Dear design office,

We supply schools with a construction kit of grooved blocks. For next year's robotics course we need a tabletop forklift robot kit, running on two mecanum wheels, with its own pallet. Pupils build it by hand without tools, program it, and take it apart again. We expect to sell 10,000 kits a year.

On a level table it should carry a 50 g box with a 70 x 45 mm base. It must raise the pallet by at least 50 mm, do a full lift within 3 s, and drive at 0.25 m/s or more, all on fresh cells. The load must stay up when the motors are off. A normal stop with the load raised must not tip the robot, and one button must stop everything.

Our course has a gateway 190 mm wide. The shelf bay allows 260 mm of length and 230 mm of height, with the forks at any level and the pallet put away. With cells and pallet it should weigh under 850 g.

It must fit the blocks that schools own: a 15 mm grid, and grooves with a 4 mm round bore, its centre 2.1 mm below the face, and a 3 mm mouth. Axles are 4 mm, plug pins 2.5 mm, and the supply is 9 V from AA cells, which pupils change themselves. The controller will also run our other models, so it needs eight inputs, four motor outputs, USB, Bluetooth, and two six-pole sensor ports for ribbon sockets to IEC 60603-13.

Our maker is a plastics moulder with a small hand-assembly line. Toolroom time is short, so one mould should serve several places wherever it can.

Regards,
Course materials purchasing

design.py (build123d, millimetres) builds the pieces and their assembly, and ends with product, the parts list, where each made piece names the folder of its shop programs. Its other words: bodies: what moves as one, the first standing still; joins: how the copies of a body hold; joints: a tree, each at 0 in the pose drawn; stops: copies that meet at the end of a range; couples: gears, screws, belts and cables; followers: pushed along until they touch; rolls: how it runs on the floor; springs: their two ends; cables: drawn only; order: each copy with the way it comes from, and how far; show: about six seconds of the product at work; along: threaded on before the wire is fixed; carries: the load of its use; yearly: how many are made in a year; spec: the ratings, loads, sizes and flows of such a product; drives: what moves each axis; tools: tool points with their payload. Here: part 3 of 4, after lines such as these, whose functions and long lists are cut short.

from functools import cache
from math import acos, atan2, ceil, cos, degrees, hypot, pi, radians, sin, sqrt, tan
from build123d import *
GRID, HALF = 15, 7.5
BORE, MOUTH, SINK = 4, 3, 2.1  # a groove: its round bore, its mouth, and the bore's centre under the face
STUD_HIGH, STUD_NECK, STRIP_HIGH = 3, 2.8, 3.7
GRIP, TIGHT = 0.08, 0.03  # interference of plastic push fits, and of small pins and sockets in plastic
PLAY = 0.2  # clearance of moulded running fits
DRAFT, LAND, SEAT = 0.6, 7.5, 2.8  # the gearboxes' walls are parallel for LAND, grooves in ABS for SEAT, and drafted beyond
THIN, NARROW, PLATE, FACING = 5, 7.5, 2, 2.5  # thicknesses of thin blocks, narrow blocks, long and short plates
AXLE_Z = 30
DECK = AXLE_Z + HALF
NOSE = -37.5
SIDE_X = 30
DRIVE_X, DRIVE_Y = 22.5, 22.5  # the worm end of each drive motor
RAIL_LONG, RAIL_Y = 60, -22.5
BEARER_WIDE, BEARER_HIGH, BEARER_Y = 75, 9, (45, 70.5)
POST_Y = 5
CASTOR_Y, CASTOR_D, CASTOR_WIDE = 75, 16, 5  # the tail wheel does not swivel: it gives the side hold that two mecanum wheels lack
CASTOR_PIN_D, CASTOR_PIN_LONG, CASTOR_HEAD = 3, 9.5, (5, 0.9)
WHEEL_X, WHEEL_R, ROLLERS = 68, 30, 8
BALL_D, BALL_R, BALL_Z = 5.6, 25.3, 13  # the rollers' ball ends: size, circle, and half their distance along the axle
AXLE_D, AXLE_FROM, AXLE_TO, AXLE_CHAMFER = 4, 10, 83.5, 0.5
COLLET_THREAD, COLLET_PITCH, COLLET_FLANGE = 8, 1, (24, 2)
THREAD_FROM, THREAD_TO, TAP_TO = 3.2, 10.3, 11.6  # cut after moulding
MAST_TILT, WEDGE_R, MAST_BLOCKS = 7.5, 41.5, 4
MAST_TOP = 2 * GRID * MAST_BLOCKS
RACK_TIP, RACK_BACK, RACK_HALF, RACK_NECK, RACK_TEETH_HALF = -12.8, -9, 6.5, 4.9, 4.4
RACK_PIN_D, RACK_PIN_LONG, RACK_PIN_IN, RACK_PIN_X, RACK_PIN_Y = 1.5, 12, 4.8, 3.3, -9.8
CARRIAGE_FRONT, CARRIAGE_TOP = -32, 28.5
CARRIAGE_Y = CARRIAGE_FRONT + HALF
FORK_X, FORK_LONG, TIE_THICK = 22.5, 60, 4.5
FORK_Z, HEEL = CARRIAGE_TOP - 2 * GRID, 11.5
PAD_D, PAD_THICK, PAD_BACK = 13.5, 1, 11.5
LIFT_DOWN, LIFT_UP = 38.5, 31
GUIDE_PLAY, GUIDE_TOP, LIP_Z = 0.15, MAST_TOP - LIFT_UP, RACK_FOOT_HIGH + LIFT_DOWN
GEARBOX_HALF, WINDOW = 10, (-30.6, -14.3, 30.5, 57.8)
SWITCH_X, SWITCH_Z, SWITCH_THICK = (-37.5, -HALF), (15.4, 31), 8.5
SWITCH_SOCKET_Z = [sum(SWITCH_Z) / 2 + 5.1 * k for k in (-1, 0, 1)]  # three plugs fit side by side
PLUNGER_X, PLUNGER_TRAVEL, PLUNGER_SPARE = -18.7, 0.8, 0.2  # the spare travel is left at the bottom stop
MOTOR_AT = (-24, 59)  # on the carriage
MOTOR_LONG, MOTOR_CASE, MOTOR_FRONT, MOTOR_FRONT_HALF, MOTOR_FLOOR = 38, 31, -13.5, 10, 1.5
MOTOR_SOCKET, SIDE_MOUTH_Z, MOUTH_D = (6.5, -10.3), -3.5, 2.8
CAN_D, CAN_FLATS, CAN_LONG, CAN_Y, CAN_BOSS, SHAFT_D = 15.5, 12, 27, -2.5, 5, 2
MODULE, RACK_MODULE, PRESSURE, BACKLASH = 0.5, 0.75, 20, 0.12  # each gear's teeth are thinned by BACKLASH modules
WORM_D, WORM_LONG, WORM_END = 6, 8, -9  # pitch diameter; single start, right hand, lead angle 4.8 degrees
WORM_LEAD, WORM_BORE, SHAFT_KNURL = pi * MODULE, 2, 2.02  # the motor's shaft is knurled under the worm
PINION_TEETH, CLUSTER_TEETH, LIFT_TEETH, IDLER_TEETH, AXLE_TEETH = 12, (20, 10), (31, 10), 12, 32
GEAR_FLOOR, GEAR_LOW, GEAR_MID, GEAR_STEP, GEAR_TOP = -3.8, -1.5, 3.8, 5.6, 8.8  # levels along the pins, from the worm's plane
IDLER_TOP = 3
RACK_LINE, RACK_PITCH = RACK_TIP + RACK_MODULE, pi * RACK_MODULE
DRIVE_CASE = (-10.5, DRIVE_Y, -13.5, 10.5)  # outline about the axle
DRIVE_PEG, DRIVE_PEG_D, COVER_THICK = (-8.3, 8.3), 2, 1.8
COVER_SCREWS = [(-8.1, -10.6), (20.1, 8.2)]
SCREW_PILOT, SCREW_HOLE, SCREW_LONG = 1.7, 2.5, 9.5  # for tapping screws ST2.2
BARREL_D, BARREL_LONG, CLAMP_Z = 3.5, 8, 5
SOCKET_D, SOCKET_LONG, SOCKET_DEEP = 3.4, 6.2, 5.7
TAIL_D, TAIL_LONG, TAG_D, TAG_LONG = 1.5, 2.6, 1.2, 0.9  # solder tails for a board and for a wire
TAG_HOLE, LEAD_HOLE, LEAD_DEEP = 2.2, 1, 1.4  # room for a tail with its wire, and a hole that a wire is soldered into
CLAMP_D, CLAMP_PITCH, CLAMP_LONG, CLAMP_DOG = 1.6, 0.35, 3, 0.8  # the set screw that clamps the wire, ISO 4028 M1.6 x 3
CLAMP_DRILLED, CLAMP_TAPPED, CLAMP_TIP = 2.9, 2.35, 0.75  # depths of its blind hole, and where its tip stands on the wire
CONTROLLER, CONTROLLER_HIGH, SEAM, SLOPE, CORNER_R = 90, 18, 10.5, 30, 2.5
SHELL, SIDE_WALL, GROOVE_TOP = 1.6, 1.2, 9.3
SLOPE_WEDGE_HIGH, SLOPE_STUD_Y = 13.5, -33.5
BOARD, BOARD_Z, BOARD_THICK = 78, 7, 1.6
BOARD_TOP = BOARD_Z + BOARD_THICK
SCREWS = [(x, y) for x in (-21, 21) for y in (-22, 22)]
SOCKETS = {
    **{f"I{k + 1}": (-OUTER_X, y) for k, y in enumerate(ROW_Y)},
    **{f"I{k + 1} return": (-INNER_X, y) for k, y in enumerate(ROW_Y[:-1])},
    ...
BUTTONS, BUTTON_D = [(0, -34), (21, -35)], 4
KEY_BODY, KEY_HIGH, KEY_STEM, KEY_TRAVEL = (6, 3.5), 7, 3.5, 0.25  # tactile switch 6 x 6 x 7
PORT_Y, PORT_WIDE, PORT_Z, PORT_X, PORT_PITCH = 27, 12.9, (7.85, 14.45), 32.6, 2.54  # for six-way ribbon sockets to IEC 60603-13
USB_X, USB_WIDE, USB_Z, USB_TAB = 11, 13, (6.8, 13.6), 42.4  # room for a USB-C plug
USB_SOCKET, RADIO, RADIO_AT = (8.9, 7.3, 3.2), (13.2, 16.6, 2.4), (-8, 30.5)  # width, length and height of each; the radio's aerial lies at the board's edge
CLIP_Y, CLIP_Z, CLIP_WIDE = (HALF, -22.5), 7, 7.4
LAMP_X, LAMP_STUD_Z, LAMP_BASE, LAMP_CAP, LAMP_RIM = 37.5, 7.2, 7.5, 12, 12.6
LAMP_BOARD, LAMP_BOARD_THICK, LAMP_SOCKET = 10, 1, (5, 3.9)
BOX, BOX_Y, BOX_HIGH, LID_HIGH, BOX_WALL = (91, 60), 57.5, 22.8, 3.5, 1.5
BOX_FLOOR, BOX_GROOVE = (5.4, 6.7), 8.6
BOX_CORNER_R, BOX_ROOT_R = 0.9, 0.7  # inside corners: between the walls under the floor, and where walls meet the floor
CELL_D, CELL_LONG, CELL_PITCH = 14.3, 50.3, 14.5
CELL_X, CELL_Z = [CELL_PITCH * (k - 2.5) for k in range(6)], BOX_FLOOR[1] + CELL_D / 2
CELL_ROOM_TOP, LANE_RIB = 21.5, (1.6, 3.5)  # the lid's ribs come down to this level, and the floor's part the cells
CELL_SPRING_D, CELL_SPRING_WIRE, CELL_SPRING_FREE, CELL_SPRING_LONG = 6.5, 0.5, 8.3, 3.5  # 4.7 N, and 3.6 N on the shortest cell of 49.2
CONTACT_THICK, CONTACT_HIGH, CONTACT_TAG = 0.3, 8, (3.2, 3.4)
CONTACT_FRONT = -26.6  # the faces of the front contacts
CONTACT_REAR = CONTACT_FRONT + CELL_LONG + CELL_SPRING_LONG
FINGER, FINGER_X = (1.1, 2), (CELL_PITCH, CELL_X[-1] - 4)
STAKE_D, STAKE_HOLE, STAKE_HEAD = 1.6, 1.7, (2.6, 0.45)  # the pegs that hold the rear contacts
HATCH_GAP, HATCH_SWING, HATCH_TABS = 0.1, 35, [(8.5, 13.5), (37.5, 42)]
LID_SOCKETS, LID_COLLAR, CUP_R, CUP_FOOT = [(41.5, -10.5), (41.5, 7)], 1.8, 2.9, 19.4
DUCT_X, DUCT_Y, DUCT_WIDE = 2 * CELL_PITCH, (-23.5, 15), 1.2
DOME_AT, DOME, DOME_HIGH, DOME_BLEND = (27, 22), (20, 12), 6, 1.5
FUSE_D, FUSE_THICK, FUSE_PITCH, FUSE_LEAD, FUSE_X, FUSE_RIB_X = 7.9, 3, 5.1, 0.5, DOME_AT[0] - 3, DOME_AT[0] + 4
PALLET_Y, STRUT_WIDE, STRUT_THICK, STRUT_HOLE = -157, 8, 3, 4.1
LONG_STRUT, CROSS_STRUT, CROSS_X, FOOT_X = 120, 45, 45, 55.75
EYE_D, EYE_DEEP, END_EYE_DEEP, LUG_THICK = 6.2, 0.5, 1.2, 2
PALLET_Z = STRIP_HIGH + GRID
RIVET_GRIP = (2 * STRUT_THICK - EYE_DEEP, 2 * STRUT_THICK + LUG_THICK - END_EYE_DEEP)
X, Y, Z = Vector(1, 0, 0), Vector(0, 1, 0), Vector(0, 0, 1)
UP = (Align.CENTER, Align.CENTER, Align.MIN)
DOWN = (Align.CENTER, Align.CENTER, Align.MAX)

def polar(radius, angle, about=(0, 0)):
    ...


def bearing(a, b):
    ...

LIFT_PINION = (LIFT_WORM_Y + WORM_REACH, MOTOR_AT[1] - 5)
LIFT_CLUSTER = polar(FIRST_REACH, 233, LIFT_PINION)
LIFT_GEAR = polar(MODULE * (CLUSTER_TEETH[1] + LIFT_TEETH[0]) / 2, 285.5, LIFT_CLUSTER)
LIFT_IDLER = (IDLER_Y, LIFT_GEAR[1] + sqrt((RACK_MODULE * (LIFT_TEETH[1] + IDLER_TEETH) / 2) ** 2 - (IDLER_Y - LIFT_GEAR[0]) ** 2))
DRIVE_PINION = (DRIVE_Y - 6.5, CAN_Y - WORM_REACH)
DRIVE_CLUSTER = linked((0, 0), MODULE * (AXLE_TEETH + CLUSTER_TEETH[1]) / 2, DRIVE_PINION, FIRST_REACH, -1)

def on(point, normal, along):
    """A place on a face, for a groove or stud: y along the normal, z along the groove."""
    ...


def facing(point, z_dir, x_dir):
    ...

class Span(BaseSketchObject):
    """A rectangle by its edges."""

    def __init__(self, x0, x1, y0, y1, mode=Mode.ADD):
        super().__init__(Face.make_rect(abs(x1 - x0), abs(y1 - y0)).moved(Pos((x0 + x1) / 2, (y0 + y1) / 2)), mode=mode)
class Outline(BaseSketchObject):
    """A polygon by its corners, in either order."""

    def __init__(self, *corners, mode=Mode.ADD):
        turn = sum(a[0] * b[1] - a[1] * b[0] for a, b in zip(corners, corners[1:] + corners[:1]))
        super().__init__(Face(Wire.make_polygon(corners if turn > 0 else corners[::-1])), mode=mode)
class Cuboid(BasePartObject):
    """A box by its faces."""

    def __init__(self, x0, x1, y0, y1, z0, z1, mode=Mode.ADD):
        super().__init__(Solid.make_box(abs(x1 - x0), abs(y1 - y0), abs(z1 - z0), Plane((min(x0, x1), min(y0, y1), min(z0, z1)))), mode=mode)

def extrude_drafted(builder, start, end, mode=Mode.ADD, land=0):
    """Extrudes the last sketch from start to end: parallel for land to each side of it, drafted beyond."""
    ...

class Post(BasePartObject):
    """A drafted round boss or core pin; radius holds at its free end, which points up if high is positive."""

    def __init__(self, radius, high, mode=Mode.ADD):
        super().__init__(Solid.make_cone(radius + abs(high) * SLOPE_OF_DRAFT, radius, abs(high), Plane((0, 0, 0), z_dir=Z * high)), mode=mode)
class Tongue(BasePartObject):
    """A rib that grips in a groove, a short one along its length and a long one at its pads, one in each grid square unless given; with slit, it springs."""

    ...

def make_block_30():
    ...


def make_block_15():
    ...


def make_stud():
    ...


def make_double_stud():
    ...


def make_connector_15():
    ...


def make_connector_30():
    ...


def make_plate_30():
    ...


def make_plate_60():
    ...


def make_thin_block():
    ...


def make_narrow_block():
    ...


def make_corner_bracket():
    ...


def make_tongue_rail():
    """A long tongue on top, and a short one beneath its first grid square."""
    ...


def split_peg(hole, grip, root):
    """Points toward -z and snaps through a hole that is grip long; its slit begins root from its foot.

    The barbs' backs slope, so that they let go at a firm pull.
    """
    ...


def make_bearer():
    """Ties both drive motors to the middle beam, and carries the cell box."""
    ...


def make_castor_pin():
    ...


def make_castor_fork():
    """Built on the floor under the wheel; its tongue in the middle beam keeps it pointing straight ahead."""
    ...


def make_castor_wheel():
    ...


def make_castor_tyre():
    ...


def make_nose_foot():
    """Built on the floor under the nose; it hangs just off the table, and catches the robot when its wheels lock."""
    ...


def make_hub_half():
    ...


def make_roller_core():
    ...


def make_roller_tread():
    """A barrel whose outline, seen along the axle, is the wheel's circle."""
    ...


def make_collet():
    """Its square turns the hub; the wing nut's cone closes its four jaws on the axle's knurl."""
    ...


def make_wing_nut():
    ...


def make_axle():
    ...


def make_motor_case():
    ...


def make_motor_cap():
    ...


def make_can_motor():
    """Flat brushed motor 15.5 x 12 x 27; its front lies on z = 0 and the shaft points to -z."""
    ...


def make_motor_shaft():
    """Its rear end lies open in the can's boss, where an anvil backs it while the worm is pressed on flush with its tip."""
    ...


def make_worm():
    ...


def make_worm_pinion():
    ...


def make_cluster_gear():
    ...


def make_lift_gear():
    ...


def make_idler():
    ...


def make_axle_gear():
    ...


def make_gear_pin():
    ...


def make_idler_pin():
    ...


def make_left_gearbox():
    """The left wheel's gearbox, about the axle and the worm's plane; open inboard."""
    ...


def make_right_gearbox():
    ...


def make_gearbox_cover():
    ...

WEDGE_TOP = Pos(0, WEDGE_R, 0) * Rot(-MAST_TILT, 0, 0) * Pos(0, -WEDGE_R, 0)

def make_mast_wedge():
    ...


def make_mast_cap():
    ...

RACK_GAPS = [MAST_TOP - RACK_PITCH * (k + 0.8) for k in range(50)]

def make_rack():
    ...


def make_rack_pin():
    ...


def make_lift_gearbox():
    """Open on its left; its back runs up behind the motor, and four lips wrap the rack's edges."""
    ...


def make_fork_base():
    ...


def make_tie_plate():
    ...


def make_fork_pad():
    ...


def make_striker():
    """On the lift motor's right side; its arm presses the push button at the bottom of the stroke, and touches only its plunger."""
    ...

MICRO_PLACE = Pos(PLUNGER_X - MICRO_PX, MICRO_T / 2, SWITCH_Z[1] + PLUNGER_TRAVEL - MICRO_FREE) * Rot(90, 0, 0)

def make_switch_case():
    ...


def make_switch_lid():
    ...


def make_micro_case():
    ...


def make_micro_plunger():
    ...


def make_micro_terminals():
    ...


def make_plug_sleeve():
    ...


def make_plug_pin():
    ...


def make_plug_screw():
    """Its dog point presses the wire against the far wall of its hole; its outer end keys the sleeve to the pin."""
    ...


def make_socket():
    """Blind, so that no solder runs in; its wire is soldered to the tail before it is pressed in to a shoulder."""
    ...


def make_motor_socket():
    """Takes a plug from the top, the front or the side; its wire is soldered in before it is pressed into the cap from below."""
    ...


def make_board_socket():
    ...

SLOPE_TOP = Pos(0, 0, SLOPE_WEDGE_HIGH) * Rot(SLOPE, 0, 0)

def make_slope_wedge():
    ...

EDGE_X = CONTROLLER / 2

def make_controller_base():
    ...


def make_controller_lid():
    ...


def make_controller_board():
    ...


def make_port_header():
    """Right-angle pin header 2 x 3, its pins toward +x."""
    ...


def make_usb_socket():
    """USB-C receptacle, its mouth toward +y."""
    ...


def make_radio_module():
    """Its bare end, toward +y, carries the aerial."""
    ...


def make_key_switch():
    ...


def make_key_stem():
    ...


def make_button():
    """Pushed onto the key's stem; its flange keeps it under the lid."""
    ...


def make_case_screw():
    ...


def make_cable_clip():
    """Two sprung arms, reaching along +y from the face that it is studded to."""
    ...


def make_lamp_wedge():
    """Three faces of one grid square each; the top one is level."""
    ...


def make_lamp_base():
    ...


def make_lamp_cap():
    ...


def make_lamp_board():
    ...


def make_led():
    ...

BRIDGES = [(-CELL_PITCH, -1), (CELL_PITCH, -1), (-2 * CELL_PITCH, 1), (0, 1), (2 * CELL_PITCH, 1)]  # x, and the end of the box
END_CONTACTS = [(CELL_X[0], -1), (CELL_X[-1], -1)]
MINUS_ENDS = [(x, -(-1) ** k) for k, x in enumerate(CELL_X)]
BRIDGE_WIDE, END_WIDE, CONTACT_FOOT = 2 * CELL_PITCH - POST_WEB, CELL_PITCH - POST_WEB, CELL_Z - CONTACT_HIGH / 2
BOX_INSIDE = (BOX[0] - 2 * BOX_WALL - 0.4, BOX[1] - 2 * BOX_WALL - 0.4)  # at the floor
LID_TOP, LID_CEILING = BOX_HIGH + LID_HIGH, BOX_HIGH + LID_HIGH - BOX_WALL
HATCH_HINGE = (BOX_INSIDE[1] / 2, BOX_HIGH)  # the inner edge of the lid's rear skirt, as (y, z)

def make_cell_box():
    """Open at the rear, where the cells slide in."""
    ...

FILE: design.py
def make_cell_lid():
    """Built on the box's origin. It is welded to the box, and shuts in the fuse and all wires."""
    mouth, half_x, half_y = LID_TOP + LID_COLLAR, BOX_INSIDE[0] / 2, BOX_INSIDE[1] / 2
    shoulder = mouth - SOCKET_LONG
    with BuildPart() as lid:
        with BuildSketch(Plane.XY.offset(BOX_HIGH)):
            RectangleRounded(BOX[0] - 0.2, BOX[1] - 0.2, 3)
        extrude(amount=LID_HIGH, taper=1)
        fillet(lid.faces().sort_by(Axis.Z)[-1].edges(), 0.6)
        with BuildSketch(Plane((*DOME_AT, LID_TOP))):
            RectangleRounded(*DOME, 3)
        extrude(amount=DOME_HIGH, taper=20)
        fillet(lid.edges(Select.LAST).group_by(Axis.Z)[0], DOME_BLEND)
        fillet(lid.faces().sort_by(Axis.Z)[-1].edges(), 0.6)
        with BuildSketch(Plane.XY.offset(BOX_HIGH)):
            RectangleRounded(2 * half_x + 0.4, 2 * half_y, 1.5)
        extrude(amount=LID_CEILING - BOX_HIGH, mode=Mode.SUBTRACT)
        with BuildSketch(Plane((*DOME_AT, LID_CEILING))):  # room for the fuse
            RectangleRounded(DOME[0] - 2, DOME[1] - 2, 2.5)
        extrude(amount=DOME_HIGH, taper=20, mode=Mode.SUBTRACT)
        with BuildSketch(Plane((FUSE_RIB_X, DOME_AT[1], LID_CEILING - FUSE_THICK / 2))):  # a rib holds the fuse by its leads, clear of lid and cells
            Rectangle(PLATE, FUSE_PITCH + 2.2)
        extrude(amount=DOME_HIGH + PLATE, taper=-DRAFT)
        with Locations(*[(FUSE_RIB_X, DOME_AT[1] + side * FUSE_PITCH / 2, LID_CEILING + FUSE_LEAD / 2) for side in (-1, 1)]):
            Box(THIN, FUSE_LEAD + 0.1, FUSE_THICK, align=DOWN, mode=Mode.SUBTRACT)
        with BuildSketch(Plane.XY.offset(LID_CEILING)):  # a rib holds each cell down, and a duct takes the minus wire to the fuse
            for x in CELL_X:
                Span(x - 0.55, x + 0.55, DUCT_Y[0] + 3, DUCT_Y[1] if x > CELL_PITCH else CONTACT_REAR - HATCH_GAP)
            for out in (DUCT_WIDE / 2 + 1.1, -DUCT_WIDE / 2):
                Span(CELL_X[0] + 3, DUCT_X + out, DUCT_Y[0] - out, DUCT_Y[0] - out + 1.1)
                Span(DUCT_X + out - 1.1, DUCT_X + out, DUCT_Y[0] - out, DUCT_Y[1])
        extrude_drafted(lid, CELL_ROOM_TOP - LID_CEILING, 0)
        with BuildSketch(Plane.XY.offset(LID_CEILING)):  # fingers keep the front contacts down between their posts
            with Locations(*[(side * x, CONTACT_FRONT - CONTACT_THICK) for side in (-1, 1) for x in FINGER_X]):
                Rectangle(*FINGER)
        extrude_drafted(lid, CONTACT_FOOT + CONTACT_HIGH + PLAY / 2 - LID_CEILING, 0)
        with Locations(*[(x, y, LID_TOP) for x, y in LID_SOCKETS]):
            Cylinder(CUP_R, LID_COLLAR, align=UP)
        add(socket_cups())
        with BuildSketch(Plane.XY.offset(shoulder)):
            with Locations(*LID_SOCKETS):
                Circle((SOCKET_D - TIGHT) / 2)
        extrude_drafted(lid, 0, SOCKET_LONG, Mode.SUBTRACT, SEAT)
        with Locations(*[(x, y, shoulder) for x, y in LID_SOCKETS]):
            Cylinder(TAG_HOLE / 2, TAG_LONG + 0.1, align=DOWN, mode=Mode.SUBTRACT)
        for (x, y), end in zip(LID_SOCKETS, (-1, 1)):  # the wires' way out
            Cuboid(x - 0.5, x + 0.5, y + end * (TAG_HOLE / 2 - 0.2), y + end * (CUP_R + 1), CUP_FOOT, shoulder, mode=Mode.SUBTRACT)
        for side in (-1, 1):  # ribs that centre it
            for y in (-24, 24):
                Cuboid(side * (half_x - 1.6), side * half_x, y - 0.5, y + 0.5, BOX_HIGH - 0.8, LID_CEILING)
                Cuboid(side * (half_x - 1.6), side * (half_x + 0.4), y - 0.5, y + 0.5, BOX_HIGH, LID_CEILING)
    return lid.part


def socket_cups():
    """Closed cups under the lid, hollowed to the outer cell's round, keep the cells off the sockets."""
    with BuildPart() as cups:
        with Locations(*[(x, y, LID_CEILING) for x, y in LID_SOCKETS]):
            Post(CUP_R, CUP_FOOT - LID_CEILING)
        with BuildSketch(Plane.XZ):
            with Locations((CELL_X[-1], BOX_FLOOR[1] + CELL_PITCH / 2)):
                Circle(CELL_PITCH / 2 + 0.1)
            Outline((BOX_INSIDE[0] / 2 + 0.05, CUP_FOOT), (BOX[0], CUP_FOOT), (BOX[0], BOX_HIGH), (BOX_INSIDE[0] / 2 + 0.1, BOX_HIGH))
        extrude(amount=BOX[1] / 2, both=True, mode=Mode.SUBTRACT)
    return cups.part


def make_cell_hatch(staked=True):
    """Built on the box's origin. Its tabs hook behind the lid's skirt, and its foot swings in over the latch."""
    (hinge_y, hinge_z), rear, foot = HATCH_HINGE, BOX[1] / 2, BOX_FLOOR[1] + HATCH_GAP
    pegs = [(x, CELL_Z) for x, end in BRIDGES if end > 0]
    with BuildPart() as hatch:
        with BuildSketch(Plane.YZ):
            Outline((CONTACT_REAR, foot + 0.6), (CONTACT_REAR + 0.6, foot), (rear, foot), (rear, hinge_z - HATCH_GAP - (rear - hinge_y) * tan(radians(HATCH_SWING))),
                    (hinge_y, hinge_z - HATCH_GAP), (CONTACT_REAR, hinge_z - HATCH_GAP))
        extrude(amount=BOX_INSIDE[0] / 2 - HATCH_GAP, both=True)
        with BuildSketch(Plane.XZ.offset(-rear)):  # its lower corners clear the roots of the box's walls
            for side in (-1, 1):
                with Locations((side * (BOX_INSIDE[0] / 2 - HATCH_GAP), foot)):
                    Outline((0, 0), (0, BOX_ROOT_R), (-side * BOX_ROOT_R, 0))
        extrude(amount=rear - CONTACT_REAR, mode=Mode.SUBTRACT)
        for side in (-1, 1):
            for inner, outer in HATCH_TABS:
                Cuboid(side * inner, side * outer, CONTACT_REAR, hinge_y, hinge_z - HATCH_GAP, LID_CEILING - 2 * PLAY)
        with BuildSketch(Plane.XZ.offset(-CONTACT_REAR)):  # beds for the contacts
            with Locations(*pegs):
                Rectangle(BRIDGE_WIDE + PLAY / 2, CONTACT_HIGH + PLAY / 2)
        extrude(amount=-CONTACT_THICK, mode=Mode.SUBTRACT)
        with Locations(*[facing((x, CONTACT_REAR, z), -Y, X) for x, z in pegs]):
            Cylinder(STAKE_D / 2, CONTACT_THICK, align=DOWN)
            if staked:
                Cylinder(STAKE_HEAD[0] / 2, STAKE_HEAD[1], align=UP)
            else:
                Cylinder(STAKE_D / 2, STAKE_HEAD[1] * (STAKE_HEAD[0] / STAKE_D) ** 2, align=UP)
    return hatch.part


def make_bridge_contact():
    """Joins two cells; its face is y = 0, and the cells lie toward -y."""
    with BuildPart() as contact:
        with BuildSketch(Plane.XZ):
            RectangleRounded(BRIDGE_WIDE, CONTACT_HIGH, CONTACT_THICK)
            Circle(STAKE_HOLE / 2, mode=Mode.SUBTRACT)
        extrude(amount=-CONTACT_THICK)
    return contact.part


TAG_EYE = CONTACT_HIGH / 2 + CONTACT_TAG[1] - CONTACT_TAG[0] / 2


def make_end_contact():
    """Its wire is soldered through the tag's eye."""
    with BuildPart() as contact:
        with BuildSketch(Plane.XZ) as outline:
            Rectangle(END_WIDE, CONTACT_HIGH)
            Span(-CONTACT_TAG[0] / 2, CONTACT_TAG[0] / 2, 0, CONTACT_HIGH / 2 + CONTACT_TAG[1])
            fillet(outline.vertices(), CONTACT_THICK)
            with Locations((0, TAG_EYE)):
                Circle(LEAD_HOLE / 2, mode=Mode.SUBTRACT)
        extrude(amount=-CONTACT_THICK)
    return contact.part


def make_cell_spring():
    with BuildPart() as spring:  # soldered to its contact, under the cell's minus end
        Cylinder(CELL_SPRING_D / 2, CELL_SPRING_LONG, align=UP)
        Hole(CELL_SPRING_D / 2 - CELL_SPRING_WIRE)
    return spring.part


def make_cell():
    with BuildPart() as cell:
        Cylinder(CELL_D / 2, CELL_LONG - 1.2, align=UP)
        chamfer(cell.edges().filter_by(GeomType.CIRCLE), 0.4)
        Cylinder(2.55, CELL_LONG, align=UP)
    return cell.part


def make_fuse():
    with BuildPart() as fuse:
        Cylinder(FUSE_D / 2, FUSE_THICK)
        fillet(fuse.edges().filter_by(GeomType.CIRCLE), 1)
        with Locations(*[(6.5, side * FUSE_PITCH / 2) for side in (-1, 1)]):
            Box(9, FUSE_LEAD, FUSE_LEAD)
    return fuse.part


# ---------------------------------------------------------------- pallet
def strut(length):
    holes = [GRID * k - length / 2 for k in range(length // GRID + 1)]
    with BuildPart() as part:
        with BuildSketch():
            SlotCenterToCenter(length, STRUT_WIDE)
        extrude(amount=STRUT_THICK)
        chamfer(part.edges().filter_by(Plane.XY), 0.25)
        with BuildSketch(Plane.XY.offset(STRUT_THICK), Plane.XY.offset(0.7)):
            with Locations(*[(x + HALF, 0) for x in holes[:-1]]):
                RectangleRounded(7, 5.6, 0.8)
        extrude(amount=-0.7, mode=Mode.SUBTRACT)
        for x in holes:
            with Locations((x, 0, STRUT_THICK)):
                CounterBoreHole(STRUT_HOLE / 2, EYE_D / 2, END_EYE_DEEP if abs(x) == length / 2 else EYE_DEEP)
    return part.part


def make_long_strut():
    return strut(LONG_STRUT)


def make_cross_strut():
    return strut(CROSS_STRUT)


def rivet(grip):
    """A split shank whose barbs catch under the last piece."""
    with BuildPart() as part:
        Cylinder(3, 1.4, align=UP)
        chamfer(part.edges().sort_by(Axis.Z)[-1], 0.4)
        Box(GRID, 4.6, GRID, mode=Mode.INTERSECT)
        add(split_peg(STRUT_HOLE, grip, 0.8))
    return part.part


def make_short_rivet():
    return rivet(RIVET_GRIP[0])


def make_long_rivet():
    return rivet(RIVET_GRIP[1])


LUG_HOLE_X = CROSS_X - FOOT_X + NARROW / 2


def make_pallet_lug():
    """Studded to a foot at x = 0; its shelf reaches toward -x under a long strut."""
    inside = STRUT_WIDE / 2 + 0.1
    with BuildPart() as lug:
        Cuboid(-LUG_THICK, 0, -HALF, HALF, -HALF, HALF)
        with BuildSketch(Plane.YZ):
            Span(-inside - 1.4, inside + 1.4, HALF - LUG_THICK, HALF + 2.6)
            Span(-inside, inside, HALF, GRID, mode=Mode.SUBTRACT)
        extrude(amount=-GRID)
        with BuildSketch(Plane.XZ):
            Outline((-LUG_THICK, HALF - LUG_THICK), (-4.2, HALF - LUG_THICK), (-3.8, 1.5), (-LUG_THICK, 0))
        extrude(amount=inside, both=True)
        with Locations((LUG_HOLE_X, 0, HALF)):
            Cylinder(STRUT_HOLE / 2, LUG_THICK, align=DOWN, mode=Mode.SUBTRACT)
        with Locations(on((0, 0, 0), X, Y)):
            Tongue(-6, 6)
    return lug.part


# ---------------------------------------------------------------- where the copies stand
SIDES = (1, -1)  # left, right
MAST_FOOT = Pos(0, NOSE + HALF, DECK)
MAST = MAST_FOOT * WEDGE_TOP
MAST_UP, MAST_BACK = (Vector(0, *polar(1, angle - MAST_TILT)) for angle in (90, 0))
POST_Z = AXLE_Z + DRIVE_CASE[3]
FACE = Pos(0, POST_Y, POST_Z + GRID) * SLOPE_TOP * Pos(0, -SLOPE_STUD_Y, 0)  # the controller
FACE_UP, FACE_OUT = (Vector(0, *polar(1, angle + SLOPE)) for angle in (0, 90))
LAMP = FACE * Pos(LAMP_X, EDGE_X, LAMP_STUD_Z) * Rot(-SLOPE, 0, 0) * Pos(0, HALF / 2, HALF * sin(radians(60)))
CELL_BOX = Pos(0, BOX_Y, DECK + BEARER_HIGH)
CASTOR = Pos(0, CASTOR_Y, 0)
CASTOR_AXLE = CASTOR * facing((0, 0, CASTOR_D / 2), X, Y)
GEARBOXES = [Pos(side * DRIVE_X, 0, AXLE_Z) for side in SIDES]
MOTORS = [*[facing((side * DRIVE_X, DRIVE_Y, AXLE_Z), Y, -X) for side in SIDES], MAST * Pos(0, *MOTOR_AT)]
WHEELS = [facing((side * WHEEL_X, 0, AXLE_Z), X * side, Y * side) for side in SIDES]
BALLS = [(wheel, Vector(*polar(BALL_R, 360 * k / ROLLERS), -BALL_Z), Vector(*polar(BALL_R, 360 * (k + side) / ROLLERS), BALL_Z)) for wheel, side in zip(WHEELS, SIDES) for k in range(ROLLERS)]
ROLLER_PLACES = [wheel * facing((a + b) / 2, b - a, a + b) for wheel, a, b in BALLS]

LONG_BLOCKS = [
    *[facing((0, NOSE + 2 * GRID * k, AXLE_Z), Y, X) for k in range(4)],  # the middle beam
    *[facing((side * SIDE_X, NOSE, AXLE_Z), Y, X) for side in SIDES],
    *[MAST * Pos(0, 0, 2 * GRID * k) * Rot(0, 0, 90) for k in range(MAST_BLOCKS)],
]
SHORT_BLOCKS = [
    *[facing((side * GRID, NOSE, AXLE_Z), Y, X) for side in SIDES],
    *[Pos(side * GRID, POST_Y, POST_Z) * Rot(0, 0, 90) for side in SIDES],
    *[MAST * facing((side * 2 * GRID, CARRIAGE_Y, CARRIAGE_TOP - HALF), -X * side, Y) for side in SIDES],
    *[MAST * facing((side * FORK_X, CARRIAGE_Y, CARRIAGE_TOP - GRID), -Z, Y) for side in SIDES],
    MAST * facing((0, CARRIAGE_Y, CARRIAGE_TOP), -Z, Y),
]
STUDDED = [(f"Block 30-{k + 1}", place * Pos(0, 0, 2 * GRID)) for k, place in enumerate(LONG_BLOCKS)] + [(f"Block 15-{k + 1}", place * Pos(0, 0, GRID)) for k, place in enumerate(SHORT_BLOCKS[:-1])]
STOP_BLOCKS = [Pos(side * GRID, POST_Y + GRID, POST_Z) * Rot(0, 0, 90) for side in SIDES]
PALLET_ROWS = [PALLET_Y + GRID * k for k in range(4)]
FEET = [(side, y) for side in SIDES for y in (PALLET_ROWS[0], PALLET_ROWS[-1])]
DOUBLE_STUDS = [
    *[Pos(side * SIDE_X, NOSE + HALF, DECK) for side in SIDES],
    *[facing((side * GRID, BOX_Y - BOX[1] / 2, CELL_BOX.position.Z + BOX_GROOVE - (BORE + GRIP) / 2), Y, X) for side in SIDES],
    *[MAST * facing((side * HALF, CARRIAGE_Y, CARRIAGE_TOP - HALF), X, Y) for side in SIDES],
]
SHORT_STRIPS = [
    *[facing((side * x, NOSE + HALF, AXLE_Z), Y, Z) for x in (HALF, HALF + GRID) for side in SIDES],
    *[Pos(side * GRID, POST_Y + HALF, POST_Z + HALF) for side in SIDES],
    *[facing((side * FOOT_X, y, STRIP_HIGH), Y, X) for side, y in FEET],
]
LONG_STRIPS = [
    *[facing((side * HALF, DRIVE_Y + GRID, AXLE_Z), Y, Z) for side in SIDES],
    *[MAST * Pos(side * 2 * GRID, CARRIAGE_Y, CARRIAGE_TOP - GRID) * Rot(0, 0, 90) for side in SIDES],
]
RIVETS = [Pos(side * CROSS_X, y, PALLET_Z + 2 * STRUT_THICK) * Rot(0, 0, 90) for side in SIDES for y in PALLET_ROWS]


def meshed(centre, teeth, mate, mate_teeth, mate_turn):
    """The angle at which a gear's teeth stand in the gaps of its mate."""
    line = bearing(mate, centre)
    return line + 180 + (180 - (mate_turn - line) * mate_teeth) / teeth


def gear_place(frame, side, shaft, turn):
    return frame * facing((0, *shaft), X * side, (0, *polar(1, turn)))


def worm_turn(pinion, pinion_turn):
    """In the motor's frame: turns the worm so that its groove takes the pinion's tooth."""
    toward = 0 if pinion[0] < CAN_Y else 180
    tooth = pinion[1] + MODULE * PINION_TEETH / 2 * radians((pinion_turn - toward + 15) % 30 - 15) * cos(radians(toward))
    return toward - 90 - 360 * (tooth - WORM_END) / WORM_LEAD


IDLER_TURN = degrees((min(RACK_GAPS, key=lambda z: abs(z - LIFT_IDLER[1])) - LIFT_IDLER[1]) / (RACK_MODULE * IDLER_TEETH / 2))
LIFT_GEAR_TURN = meshed(LIFT_GEAR, LIFT_TEETH[1], LIFT_IDLER, IDLER_TEETH, IDLER_TURN)
LIFT_CLUSTER_TURN = meshed(LIFT_CLUSTER, CLUSTER_TEETH[1], LIFT_GEAR, LIFT_TEETH[0], LIFT_GEAR_TURN)
LIFT_PINION_TURN = meshed(LIFT_PINION, PINION_TEETH, LIFT_CLUSTER, CLUSTER_TEETH[0], LIFT_CLUSTER_TURN)
DRIVE_CLUSTER_TURN = meshed(DRIVE_CLUSTER, CLUSTER_TEETH[1], (0, 0), AXLE_TEETH, 0)
DRIVE_PINION_TURN = meshed(DRIVE_PINION, PINION_TEETH, DRIVE_CLUSTER, CLUSTER_TEETH[0], DRIVE_CLUSTER_TURN)
CLUSTERS = [*[gear_place(box, -side, DRIVE_CLUSTER, DRIVE_CLUSTER_TURN) for box, side in zip(GEARBOXES, SIDES)], gear_place(MAST, 1, LIFT_CLUSTER, LIFT_CLUSTER_TURN)]
PINIONS = [*[gear_place(box, -side, DRIVE_PINION, DRIVE_PINION_TURN) for box, side in zip(GEARBOXES, SIDES)], gear_place(MAST, 1, LIFT_PINION, LIFT_PINION_TURN)]
LIFT_GEAR_PLACE, IDLER_PLACE = gear_place(MAST, 1, LIFT_GEAR, LIFT_GEAR_TURN), gear_place(MAST, 1, LIFT_IDLER, IDLER_TURN)
WORM_TURNS = [*[worm_turn((DRIVE_PINION[1], DRIVE_PINION[0] - DRIVE_Y), 90 - DRIVE_PINION_TURN)] * 2, worm_turn((LIFT_PINION[0] - MOTOR_AT[0], LIFT_PINION[1] - MOTOR_AT[1]), LIFT_PINION_TURN)]
CANS = [motor * Pos(0, CAN_Y, MOTOR_FLOOR) for motor in MOTORS]

# Sockets by their mouths, z pointing out: name, the piece that holds it, place
MOTOR_SOCKETS = [(f"{name} motor {pole}", f"Motor cap-{k}", motor * Pos(side * MOTOR_SOCKET[0], MOTOR_SOCKET[1], MOTOR_LONG))
                 for k, (name, motor) in enumerate(zip(("left", "right", "lift"), MOTORS), 1) for pole, side in (("plus", 1), ("minus", -1))]
LOOSE_SOCKETS = [
    *[(f"cells {pole}", "Cell lid-1", CELL_BOX * Pos(x, y, LID_TOP + LID_COLLAR)) for pole, (x, y) in zip(("plus", "minus"), LID_SOCKETS)],
    *[(f"lamp{face} {pole}", "Lamp base-1", LAMP * facing((side * LAMP_SOCKET[0], end * HALF, LAMP_SOCKET[1]), Y * end, X * -end))
      for face, end in (("", 1), (" front", -1)) for pole, side in (("plus", 1), ("minus", -1))],
    *[(f"button {pole}", "Switch case-1", MAST * facing((SWITCH_X[0], 0, z), -X, Z)) for pole, z in zip(("plus", "minus", "shut"), SWITCH_SOCKET_Z)],
]
MOUTHS = {name: (f"Socket-{k + 1}", place) for k, (name, _, place) in enumerate(LOOSE_SOCKETS)}
MOUTHS |= {name: (f"Motor socket-{k + 1}", place * Rot(0, 0, 180)) for k, (name, _, place) in enumerate(MOTOR_SOCKETS)}
MOUTHS |= {name: (f"Board socket-{k + 1}", FACE * Pos(x, y, CONTROLLER_HIGH) * Rot(0, 0, 180)) for k, (name, (x, y)) in enumerate(SOCKETS.items())}
# Each twin lead: what it serves, and the controller's sockets for its red and its green core
LEADS = [("left motor", "O1", "O2"), ("right motor", "O3", "O4"), ("lift motor", "O5", "O6"), ("lamp", "O7", "minus 1"), ("cells", "supply plus", "supply minus"), ("button", "I1", "I1 return")]
RED_PLUGS = [mouth for load, red, _ in LEADS for mouth in (f"{load} plus", red)]
GREEN_PLUGS = [mouth for load, _, green in LEADS for mouth in (f"{load} minus", green)]
PLUGS = [MOUTHS[mouth][1] for mouth in RED_PLUGS + GREEN_PLUGS]


def contact_place(x, end):
    return CELL_BOX * Pos(x, CONTACT_REAR if end > 0 else CONTACT_FRONT, CELL_Z) * Rot(0, 0, 90 - 90 * end)


CELL_SPRINGS = [contact_place(x, end) * Rot(90, 0, 0) for x, end in MINUS_ENDS]


if __name__ == "__main__":
    block_30, block_15, stud, double_stud = make_block_30(), make_block_15(), make_stud(), make_double_stud()
    connector_15, connector_30, plate_30, plate_60 = make_connector_15(), make_connector_30(), make_plate_30(), make_plate_60()
    thin_block, narrow_block, bracket, rail, bearer = make_thin_block(), make_narrow_block(), make_corner_bracket(), make_tongue_rail(), make_bearer()
    hub_half, roller_core, roller_tread, collet, wing_nut, axle = make_hub_half(), make_roller_core(), make_roller_tread(), make_collet(), make_wing_nut(), make_axle()
    motor_case, motor_cap, can_motor, motor_shaft, worm = make_motor_case(), make_motor_cap(), make_can_motor(), make_motor_shaft(), make_worm()
    pinion, cluster, axle_gear, gear_pin, cover = make_worm_pinion(), make_cluster_gear(), make_axle_gear(), make_gear_pin(), make_gearbox_cover()
    rack_pin, fork_base, fork_pad = make_rack_pin(), make_fork_base(), make_fork_pad()
    sleeve, plug_pin, plug_screw, socket, board_socket = make_plug_sleeve(), make_plug_pin(), make_plug_screw(), make_socket(), make_board_socket()
    slope_wedge, header, key_switch, key_stem, button = make_slope_wedge(), make_port_header(), make_key_switch(), make_key_stem(), make_button()
    case_screw, clip, cell, bridge, end_contact = make_case_screw(), make_cable_clip(), make_cell(), make_bridge_contact(), make_end_contact()
    long_strut, cross_strut, short_rivet, long_rivet, lug = make_long_strut(), make_cross_strut(), make_short_rivet(), make_long_rivet(), make_pallet_lug()
    motor_socket, cell_spring = make_motor_socket(), make_cell_spring()
    keys = [FACE * Pos(x, y, BOARD_TOP) for x, y in BUTTONS]
    assembly = Compound(children=[
        *[place * block_30 for place in LONG_BLOCKS],  # Block 30
        *[place * block_15 for place in SHORT_BLOCKS],  # Block 15
        *[place * block_15 for place in STOP_BLOCKS],  # Red block 15
        *[place * stud for _, place in STUDDED],  # Stud
        *[place * double_stud for place in DOUBLE_STUDS],  # Double stud
        *[place * connector_15 for place in SHORT_STRIPS],  # Connector 15
        *[place * connector_30 for place in LONG_STRIPS],  # Connector 30
        *[facing((side * (HALF + GRID), NOSE, AXLE_Z), Y, Z) * plate_30 for side in SIDES],  # Plate 30
        MAST * facing((0, CARRIAGE_FRONT, CARRIAGE_TOP), Y, -X) * plate_30,  # Plate 30-3
        *[Pos(side * SIDE_X, NOSE + HALF, DECK) * thin_block for side in SIDES],  # Thin block
        *[Pos(side * SIDE_X, NOSE + HALF, DECK + THIN) * Rot(0, 0, 45 - 45 * side) * bracket for side in SIDES],  # Corner bracket
        *[Pos(side * SIDE_X, RAIL_Y, DECK) * rail for side in SIDES],  # Tongue rail
        *[Pos(side * (DRIVE_X + GRID), DRIVE_Y, AXLE_Z) * Rot(0, 90 * side, 0) * rail for side in SIDES],  # Tongue rail
        *[Pos(0, y, DECK) * bearer for y in BEARER_Y],  # Bearer
        CASTOR * make_castor_fork(),  # Castor fork-1
        CASTOR_AXLE * make_castor_wheel(),  # Castor wheel-1
        CASTOR_AXLE * make_castor_tyre(),  # Castor tyre-1
        CASTOR_AXLE * Pos(0, 0, CASTOR_PIN_LONG / 2) * make_castor_pin(),  # Castor pin-1
        Pos(0, NOSE + HALF, 0) * make_nose_foot(),  # Nose foot-1
        *[place * motor_case for place in MOTORS],  # Motor case
        *[place * Pos(0, 0, MOTOR_CASE) * motor_cap for place in MOTORS],  # Motor cap
        *[place * can_motor for place in CANS],  # Can motor
        *[place * motor_shaft for place in CANS],  # Motor shaft
        *[place * Pos(0, CAN_Y, WORM_END) * Rot(0, 0, turn) * worm for place, turn in zip(MOTORS, WORM_TURNS)],  # Worm
        GEARBOXES[0] * make_left_gearbox(),  # Left gearbox-1
        GEARBOXES[1] * make_right_gearbox(),  # Right gearbox-1
        *[box * Pos(-side * (GEARBOX_HALF + COVER_THICK / 2), 0, 0) * cover for box, side in zip(GEARBOXES, SIDES)],  # Gearbox cover
        *[box * facing((-side * (GEARBOX_HALF + COVER_THICK), *at), -X * side, Y) * case_screw for box, side in zip(GEARBOXES, SIDES) for at in COVER_SCREWS],  # Cover screw
        *[place * pinion for place in PINIONS],  # Worm pinion
        *[place * cluster for place in CLUSTERS],  # Cluster gear
        *[gear_place(box, -side, (0, 0), 0) * axle_gear for box, side in zip(GEARBOXES, SIDES)],  # Axle gear
        *[place * Pos(0, 0, GEAR_TOP + PLAY) * gear_pin for place in (*PINIONS, *CLUSTERS, LIFT_GEAR_PLACE)],  # Gear pin
        *[facing((side * AXLE_FROM, 0, AXLE_Z), X * side, Y) * axle for side in SIDES],  # Axle
        *[wheel * Rot(turn, 0, 0) * hub_half for wheel in WHEELS for turn in (180, 0)],  # Hub half
        *[place * roller_core for place in ROLLER_PLACES],  # Roller core
        *[place * roller_tread for place in ROLLER_PLACES],  # Roller tread
        *[wheel * collet for wheel in WHEELS],  # Collet
        *[wheel * Rot(0, 0, 90) * wing_nut for wheel in WHEELS],  # Wing nut
        MAST_FOOT * make_mast_wedge(),  # Mast wedge-1
        MAST * make_rack(),  # Rack-1
        *[MAST * Pos(side * RACK_PIN_X, RACK_PIN_Y, MAST_TOP - RACK_PIN_IN) * rack_pin for side in SIDES],  # Rack pin
        MAST * Pos(0, 0, MAST_TOP) * make_mast_cap(),  # Mast cap-1
        MAST * make_lift_gearbox(),  # Lift gearbox-1
        LIFT_GEAR_PLACE * make_lift_gear(),  # Lift gear-1
        IDLER_PLACE * make_idler(),  # Idler-1
        IDLER_PLACE * Pos(0, 0, IDLER_TOP + PLAY) * make_idler_pin(),  # Idler pin-1
        *[MAST * Pos(side * (HALF + NARROW / 2), CARRIAGE_Y, CARRIAGE_TOP - HALF) * narrow_block for side in SIDES],  # Narrow block
        MAST * Pos(0, CARRIAGE_Y, CARRIAGE_TOP - GRID) * make_tie_plate(),  # Tie plate-1
        *[MAST * Pos(side * FORK_X, CARRIAGE_FRONT, FORK_Z) * fork_base for side in SIDES],  # Fork base
        *[MAST * facing((side * FORK_X, CARRIAGE_FRONT - FORK_LONG / 2, FORK_Z), -Z, X) * plate_60 for side in SIDES],  # Fork
        *[MAST * Pos(side * FORK_X, CARRIAGE_FRONT - FORK_LONG + PAD_BACK, FORK_Z + PLATE) * fork_pad for side in SIDES],  # Fork pad
        MAST * make_striker(),  # Striker-1
        MAST * make_switch_case(),  # Switch case-1
        MAST * make_switch_lid(),  # Switch lid-1
        MAST * MICRO_PLACE * make_micro_case(),  # Microswitch-1
        MAST * MICRO_PLACE * make_micro_plunger(),  # Microswitch plunger-1
        MAST * MICRO_PLACE * make_micro_terminals(),  # Microswitch terminals-1
        CELL_BOX * make_cell_box(),  # Cell box-1
        CELL_BOX * make_cell_lid(),  # Cell lid-1
        CELL_BOX * make_cell_hatch(),  # Cell hatch-1
        *[contact_place(x, end) * bridge for x, end in BRIDGES],  # Bridge contact
        *[contact_place(x, end) * end_contact for x, end in END_CONTACTS],  # End contact
        *[place * cell_spring for place in CELL_SPRINGS],  # Cell spring
        *[place * Pos(0, 0, CELL_SPRING_LONG) * cell for place in CELL_SPRINGS],  # Cell
        CELL_BOX * Pos(FUSE_X, DOME_AT[1], LID_CEILING) * make_fuse(),  # Fuse-1
        *[Pos(side * GRID, POST_Y, POST_Z + GRID) * slope_wedge for side in SIDES],  # Slope wedge
        FACE * make_controller_base(),  # Controller base-1
        FACE * make_controller_lid(),  # Controller lid-1
        FACE * Pos(0, 0, BOARD_Z) * make_controller_board(),  # Controller board-1
        *[FACE * Pos(x, y, CONTROLLER_HIGH) * board_socket for x, y in SOCKETS.values()],  # Board socket
        *[FACE * Pos(side * PORT_X, PORT_Y, BOARD_TOP) * Rot(0, 0, 90 - 90 * side) * header for side in SIDES],  # Port header
        FACE * Pos(USB_X, USB_TAB + 0.4, BOARD_TOP) * make_usb_socket(),  # USB socket-1
        FACE * Pos(*RADIO_AT, BOARD_TOP) * make_radio_module(),  # Radio module-1
        *[key * key_switch for key in keys],  # Key switch
        *[key * key_stem for key in keys],  # Key stem
        keys[0] * Pos(0, 0, KEY_HIGH) * button,  # Power button-1
        keys[1] * Pos(0, 0, KEY_HIGH) * button,  # Radio button-1
        *[FACE * facing((x, y, BOARD_Z - SHELL), -Z, X) * case_screw for x, y in SCREWS],  # Case screw
        *[FACE * on((EDGE_X, y, CLIP_Z), X, Y) * clip for y in CLIP_Y],  # Cable clip
        LAMP * make_lamp_wedge(),  # Lamp wedge-1
        LAMP * make_lamp_base(),  # Lamp base-1
        LAMP * Pos(0, 0, LAMP_BASE) * make_lamp_board(),  # Lamp board-1
        LAMP * Pos(0, 0, LAMP_BASE + LAMP_BOARD_THICK) * Rot(0, 0, 90) * make_led(),  # LED-1
        LAMP * Pos(0, 0, LAMP_BASE) * make_lamp_cap(),  # Lamp cap-1
        *[place * socket for _, _, place in LOOSE_SOCKETS],  # Socket
        *[place * motor_socket for _, _, place in MOTOR_SOCKETS],  # Motor socket
        *[place * sleeve for place in PLUGS[:len(RED_PLUGS)]],  # Red sleeve
        *[place * sleeve for place in PLUGS[len(RED_PLUGS):]],  # Green sleeve
        *[place * plug_pin for place in PLUGS],  # Plug pin
        *[place * facing((0, CLAMP_TIP - CLAMP_LONG, CLAMP_Z), -Y, X) * plug_screw for place in PLUGS],  # Plug screw
        *[Pos(side * FOOT_X, y, STRIP_HIGH + HALF) * narrow_block for side, y in FEET],  # Pallet foot
        *[facing((side * (FOOT_X + NARROW / 2), PALLET_Y + CROSS_STRUT / 2, STRIP_HIGH + HALF), -X * side, Z) * plate_60 for side in SIDES],  # Pallet side
        *[Pos(side * (FOOT_X - NARROW / 2), y, STRIP_HIGH + HALF) * Rot(0, 0, 90 - 90 * side) * lug for side, y in FEET],  # Pallet lug
        *[Pos(0, y, PALLET_Z) * long_strut for y in PALLET_ROWS],  # Long strut
        *[Pos(side * CROSS_X, PALLET_Y + CROSS_STRUT / 2, PALLET_Z + STRUT_THICK) * Rot(0, 0, 90) * cross_strut for side in SIDES],  # Cross strut
        *[RIVETS[k] * Pos(0, 0, -EYE_DEEP) * short_rivet for k in (1, 2, 5, 6)],  # Short rivet
        *[RIVETS[k] * Pos(0, 0, -END_EYE_DEEP) * long_rivet for k in (0, 3, 4, 7)],  # Long rivet
    ])

BLACK, RED, GREEN = "#2e2f33 plastic", "#d3271d plastic", "#22a92f plastic"
POM, STRIP_STEEL = "acetal (POM)", "steel DC01"


def made(name, material, finish, folder=None, **more):
    return {name: {"folder": folder or name.lower().replace(" ", "_"), "material": material, "finish": finish, **more}}


CAN_MOTOR = "flat brushed DC can motor 15.5 x 12 x 27, 9 V 0.3 A, 1 W at 6000 rpm"
MICROSWITCH = "subminiature microswitch 12.8 x 6.5 x 5.8, 1 A 125 V, PCB"
KEY_SWITCH = "tactile switch 6 x 6 x 7, surface mount, 1.6 N"
COLLET_THREADS = {"d": COLLET_THREAD, "pitch": COLLET_PITCH, "from": [0, 0, THREAD_FROM]}
PIECES = {
    **made("Block 30", "PA6", BLACK), **made("Block 15", "PA6", BLACK), **made("Red block 15", "PA6", RED, "block_15"),
    **made("Stud", "PA6", BLACK), **made("Double stud", POM, RED), **made("Connector 15", POM, RED), **made("Connector 30", POM, RED),
    **made("Plate 30", "ABS", RED), **made("Fork", "ABS", RED, "plate_60"), **made("Pallet side", "ABS", RED, "plate_60"),
    **made("Thin block", "PA6", RED), **made("Narrow block", "PA6", RED), **made("Pallet foot", "PA6", RED, "narrow_block"),
    **made("Corner bracket", "PA6", RED), **made("Tongue rail", "PA6", RED), **made("Bearer", "PA6", RED),
    **made("Castor fork", "PA6", BLACK), **made("Castor wheel", POM, BLACK), **made("Castor tyre", "TPE", "#2a2a2d rubber"),
    **made("Castor pin", "cold-heading steel C10C", "nickel"), **made("Nose foot", POM, BLACK),
    **made("Motor case", "PA6", BLACK), **made("Motor cap", "PA6", BLACK), **made("Worm", "brass C360", "brass"),
    "Can motor": {"bought": CAN_MOTOR, "material": "steel", "finish": "zinc steel", "grams": 17},
    "Motor shaft": {"bought": CAN_MOTOR, "material": "steel", "finish": "steel", "grams": 1},
    **made("Left gearbox", "PA6", BLACK), **made("Right gearbox", "PA6", BLACK), **made("Gearbox cover", "PA6", BLACK),
    **made("Worm pinion", POM, "#45464a plastic"), **made("Cluster gear", "PA6", "#45464a plastic"), **made("Axle gear", POM, "#45464a plastic"),
    **made("Lift gear", POM, "#45464a plastic"), **made("Idler", "PA6", "#45464a plastic"),
    **made("Gear pin", "bolt steel 23MnB4", "nickel"), **made("Idler pin", "bolt steel 23MnB4", "nickel"),
    **made("Axle", "stainless steel 303", "stainless steel"),
    **made("Hub half", "PA6", GREEN), **made("Roller core", POM, "#1f1f22 plastic"), **made("Roller tread", "TPE", "#2a2a2d rubber"),
    **made("Collet", "PA6", RED, threads=[{"male": True, **COLLET_THREADS, "to": [0, 0, THREAD_TO]}]), **made("Wing nut", "PA6", RED, threads=[{"male": False, **COLLET_THREADS, "to": [0, 0, TAP_TO]}]),
    **made("Mast wedge", "PA6", RED), **made("Rack", POM, RED), **made("Mast cap", "PA6", RED), **made("Rack pin", "cold-heading steel C10C", "nickel"),
    **made("Lift gearbox", "PA6", BLACK), **made("Tie plate", "PA6", RED), **made("Fork base", "PA6", RED), **made("Striker", "PA6", RED),
    **made("Fork pad", "rubber NR", "#3a3a3a rubber"), **made("Switch case", "PA6", BLACK), **made("Switch lid", "PA6", BLACK),
    "Microswitch": {"bought": MICROSWITCH, "material": "pbt", "finish": "black plastic", "grams": 0.45},
    "Microswitch terminals": {"bought": MICROSWITCH, "material": "brass", "finish": "silver-plated", "grams": 0.066},
    "Microswitch plunger": {"bought": MICROSWITCH, "material": "pbt", "finish": "red plastic", "grams": 0.01},
    **made("Cell box", "ABS", RED), **made("Cell lid", "ABS", RED), **made("Cell hatch", "ABS", RED, set=True),
    **made("Bridge contact", STRIP_STEEL, "nickel"), **made("End contact", STRIP_STEEL, "nickel"), **made("Cell spring", "spring steel", "nickel"),
    "Cell": {"bought": "CELL AA", "grams": 23},
    "Fuse": {"bought": "resettable PTC fuse, radial disc 7.9 x 3, leads at 5.1, 1.1 A hold, 16 V", "material": "epoxy", "finish": "#d9a520 plastic", "grams": 0.3},
    **made("Slope wedge", "PA6", BLACK), **made("Controller base", "ABS", BLACK), **made("Controller lid", "ABS", BLACK),
    **made("Controller board", "FR4", "green"), **made("Board socket", "brass C360", "nickel"), **made("Socket", "brass C360", "nickel"), **made("Motor socket", "brass C360", "nickel"),
    "Port header": {"bought": "pin header 2 x 3, 2.54 mm, right angle, 3 A", "material": "brass", "finish": "nickel", "grams": 0.5},
    "USB socket": {"bought": "USB-C receptacle, surface mount, 8.9 x 7.3 x 3.2", "material": "steel", "finish": "steel", "grams": 0.7},
    "Radio module": {"bought": "Bluetooth module with aerial, 13.2 x 16.6 x 2.4, 3.3 V", "material": "FR4", "finish": "green", "grams": 1},
    "Key switch": {"bought": KEY_SWITCH, "material": "pa6", "finish": "black plastic", "grams": 0.25},
    "Key stem": {"bought": KEY_SWITCH, "material": "pom", "finish": "grey plastic", "grams": 0.06},
    **made("Power button", "ABS", "#10626f plastic", "button"), **made("Radio button", "ABS", RED, "button"),
    "Case screw": {"bought": f"TAPPING 2.2x{SCREW_LONG}"}, "Cover screw": {"bought": f"TAPPING 2.2x{SCREW_LONG}"},
    **made("Cable clip", POM, RED), **made("Lamp wedge", "PA6", RED), **made("Lamp base", "PA6", BLACK), **made("Lamp board", "FR4", "green"),
    "LED": {"bought": "LED 5"}, **made("Lamp cap", "PC", "#b00a10 translucent plastic"),
    **made("Red sleeve", "PA6", RED, "plug_sleeve"), **made("Green sleeve", "PA6", GREEN, "plug_sleeve"),
    **made("Plug pin", "brass C360", "nickel", threads=[{"male": False, "d": CLAMP_D, "pitch": CLAMP_PITCH, "from": [0, -BARREL_D / 2, CLAMP_Z], "to": [0, CLAMP_TAPPED - BARREL_D / 2, CLAMP_Z]}]),
    "Plug screw": {"bought": "set screw with dog point, ISO 4028, M1.6 x 3", "material": "steel", "finish": "blackened steel", "grams": 0.03,
                   "threads": [{"male": True, "d": CLAMP_D, "pitch": CLAMP_PITCH, "from": [0, 0, 0], "to": [0, 0, CLAMP_DOG - CLAMP_LONG]}]},
    **made("Pallet lug", "PA6", RED), **made("Long strut", "PA6", BLACK), **made("Cross strut", "PA6", BLACK),
    **made("Short rivet", POM, RED), **made("Long rivet", POM, RED),
}


def copies(piece, *numbers):
    return [f"{piece}-{n}" for n in numbers]


def first(count, piece):
    return copies(piece, *range(1, count + 1))


def xyz(vector):
    return [round(value, 4) for value in Vector(vector)]


def spot(place, *local):
    return (place * Pos(*local)).position


def way_of(place, local=Z):
    return spot(place, *local) - place.position


HANDS = list(enumerate(zip(("left", "right"), SIDES), 1))
TRAINS = ("left", "right", "lift")
SLEEVES = first(len(RED_PLUGS), "Red sleeve") + first(len(GREEN_PLUGS), "Green sleeve")
PLUGGED = {mouth: (sleeve, f"Plug pin-{k}", f"Plug screw-{k}") for k, (mouth, sleeve) in enumerate(zip(RED_PLUGS + GREEN_PLUGS, SLEEVES), 1)}
STUD_OF = {block: f"Stud-{k}" for k, (block, _) in enumerate(STUDDED, 1)}
PALLET = [*first(4, "Pallet foot"), *first(2, "Pallet side"), *first(4, "Pallet lug"), *first(4, "Long strut"), *first(2, "Cross strut"),
          *first(4, "Short rivet"), *first(4, "Long rivet"), *copies("Connector 15", 7, 8, 9, 10)]
CARRIAGE = [
    "Lift gearbox-1", "Motor case-3", "Motor cap-3", "Can motor-3", "Striker-1", "Tie plate-1", "Plate 30-3", "Idler pin-1", *copies("Gear pin", 3, 6, 7),
    *copies("Block 15", 5, 6, 7, 8, 9), *[STUD_OF[block] for block in copies("Block 15", 5, 6, 7, 8)], *copies("Double stud", 5, 6), *copies("Connector 30", 3, 4),
    *[copy for piece in ("Narrow block", "Fork base", "Fork", "Fork pad") for copy in first(2, piece)],
    *[copy for mouth in ("lift motor plus", "lift motor minus") for copy in (MOUTHS[mouth][0], *PLUGGED[mouth])],
]
BODIES = {
    "chassis": ["Block 30-1"],
    "carriage": CARRIAGE,
    **{f"{hand} wheel": [f"Axle-{n}", f"Axle gear-{n}", f"Collet-{n}", f"Wing nut-{n}", *copies("Hub half", 2 * n - 1, 2 * n)] for n, (hand, _) in HANDS},
    **{f"{train} rotor": [f"Motor shaft-{n}", f"Worm-{n}"] for n, train in enumerate(TRAINS, 1)},
    **{f"{train} pinion": [f"Worm pinion-{n}"] for n, train in enumerate(TRAINS, 1)},
    **{f"{train} cluster": [f"Cluster gear-{n}"] for n, train in enumerate(TRAINS, 1)},
    "lift gear": ["Lift gear-1"], "idler": ["Idler-1"],
    **{f"roller {n}": [f"Roller core-{n}", f"Roller tread-{n}"] for n in range(1, 2 * ROLLERS + 1)},
    "castor wheel": ["Castor wheel-1", "Castor tyre-1"],
    "pallet": PALLET,
    "plunger": ["Microswitch plunger-1"], "power key": ["Key stem-1", "Power button-1"], "radio key": ["Key stem-2", "Radio button-1"],
}


def hinge(name, parent, place, axis, **more):
    return {"name": name, "type": "hinge", "on": parent, "moves": name, "at": xyz(place.position), "axis": xyz(axis), **more}


def key_slide(name, place, axis, travel):
    return {"name": name, "type": "slide", "on": "chassis", "moves": name, "at": xyz(place.position), "axis": xyz(axis), "range": [-travel, 0]}


HOUSES = ("chassis", "chassis", "carriage")
BACK_OFF, RUN_IN, PALLET_RISE = 25, 36, LIFT_DOWN + LIFT_UP - 1
PALLET_POLE = Vector(0, PALLET_Y, PALLET_Z) + MAST_UP * PALLET_RISE / 2 + MAST_BACK * PALLET_RISE / 2 / tan(radians(MAST_TILT / 2))
JOINTS = [
    *[hinge(f"{hand} wheel", "chassis", WHEELS[n - 1], X) for n, (hand, _) in HANDS],
    {"name": "lift", "type": "slide", "on": "chassis", "moves": "carriage", "at": xyz(spot(MAST, 0, RACK_TIP, (LIP_Z + GUIDE_TOP) / 2)), "axis": xyz(MAST_UP), "range": [-LIFT_DOWN, LIFT_UP]},
    *[hinge(f"{train} rotor", house, can, way_of(can)) for train, house, can in zip(TRAINS, HOUSES, CANS)],
    *[hinge(f"{train} pinion", house, place, X) for train, house, place in zip(TRAINS, HOUSES, PINIONS)],
    *[hinge(f"{train} cluster", house, place, X) for train, house, place in zip(TRAINS, HOUSES, CLUSTERS)],
    hinge("lift gear", "carriage", LIFT_GEAR_PLACE, X), hinge("idler", "carriage", IDLER_PLACE, X),
    *[hinge(f"roller {k + 1}", f"{TRAINS[k // ROLLERS]} wheel", place, way_of(place)) for k, place in enumerate(ROLLER_PLACES)],
    hinge("castor wheel", "chassis", CASTOR_AXLE, X),
    {"name": "pallet", "type": "turn-slide", "on": "chassis", "moves": "pallet", "at": xyz(PALLET_POLE), "axis": [0, -1, 0], "about": [-1, 0, 0],
     "range": {"slide": [-RUN_IN, BACK_OFF], "turn": [0, MAST_TILT]}, "loose": True},
    key_slide("plunger", MAST * Pos(PLUNGER_X, 0, SWITCH_Z[1]), MAST_UP, PLUNGER_TRAVEL),
    *[key_slide(name, FACE * Pos(*at, CONTROLLER_HIGH), FACE_OUT, KEY_TRAVEL) for name, at in zip(("power key", "radio key"), BUTTONS)],
]


def couple(follows, drive, ratio, *between):
    return {"follows": follows, "drive": drive, "ratio": ratio, "between": list(between)}


COUPLES = [
    *[couple(f"{hand} cluster", f"{hand} wheel", -AXLE_TEETH / CLUSTER_TEETH[1], f"Cluster gear-{n}", f"Axle gear-{n}") for n, (hand, _) in HANDS],
    couple("idler", "lift", -degrees(2 / (RACK_MODULE * IDLER_TEETH)), "Idler-1", "Rack-1"),
    couple("lift gear", "idler", -IDLER_TEETH / LIFT_TEETH[1], "Lift gear-1", "Idler-1"),
    couple("lift cluster", "lift gear", -LIFT_TEETH[0] / CLUSTER_TEETH[1], "Cluster gear-3", "Lift gear-1"),
    *[couple(f"{train} pinion", f"{train} cluster", -CLUSTER_TEETH[0] / PINION_TEETH, f"Worm pinion-{n}", f"Cluster gear-{n}") for n, train in enumerate(TRAINS, 1)],
    *[couple(f"{train} rotor", f"{train} pinion", PINION_TEETH, f"Worm-{n}", f"Worm pinion-{n}") for n, train in enumerate(TRAINS, 1)],
]

# The motor gives 1.6 mN m at 6000 rpm and 0.3 A; the bridges limit its current. Every mesh pairs unlike materials and is greased.
# There is no brake: the worms lock themselves
MOTOR_TORQUE, MOTOR_RPM, MOTOR_AMPS, LIMIT_AMPS = 0.0016, 6000, 0.3, 0.32
WORM_FRICTION, SPUR_YIELD = 0.2, 0.9
WORM_SLOPE = WORM_LEAD / (pi * WORM_D)
WORM_YIELD = WORM_SLOPE * (cos(radians(PRESSURE)) - WORM_FRICTION * WORM_SLOPE) / (cos(radians(PRESSURE)) * WORM_SLOPE + WORM_FRICTION)
PAYLOAD = 0.078  # kg: the pallet and 50 g on it
STOP_LOAD = 16  # N: the most that the stops have to bear, with the rotor still spinning
LIFT_PER_TURN = RACK_PITCH * LIFT_TEETH[1] * CLUSTER_TEETH[1] / (LIFT_TEETH[0] * CLUSTER_TEETH[0])
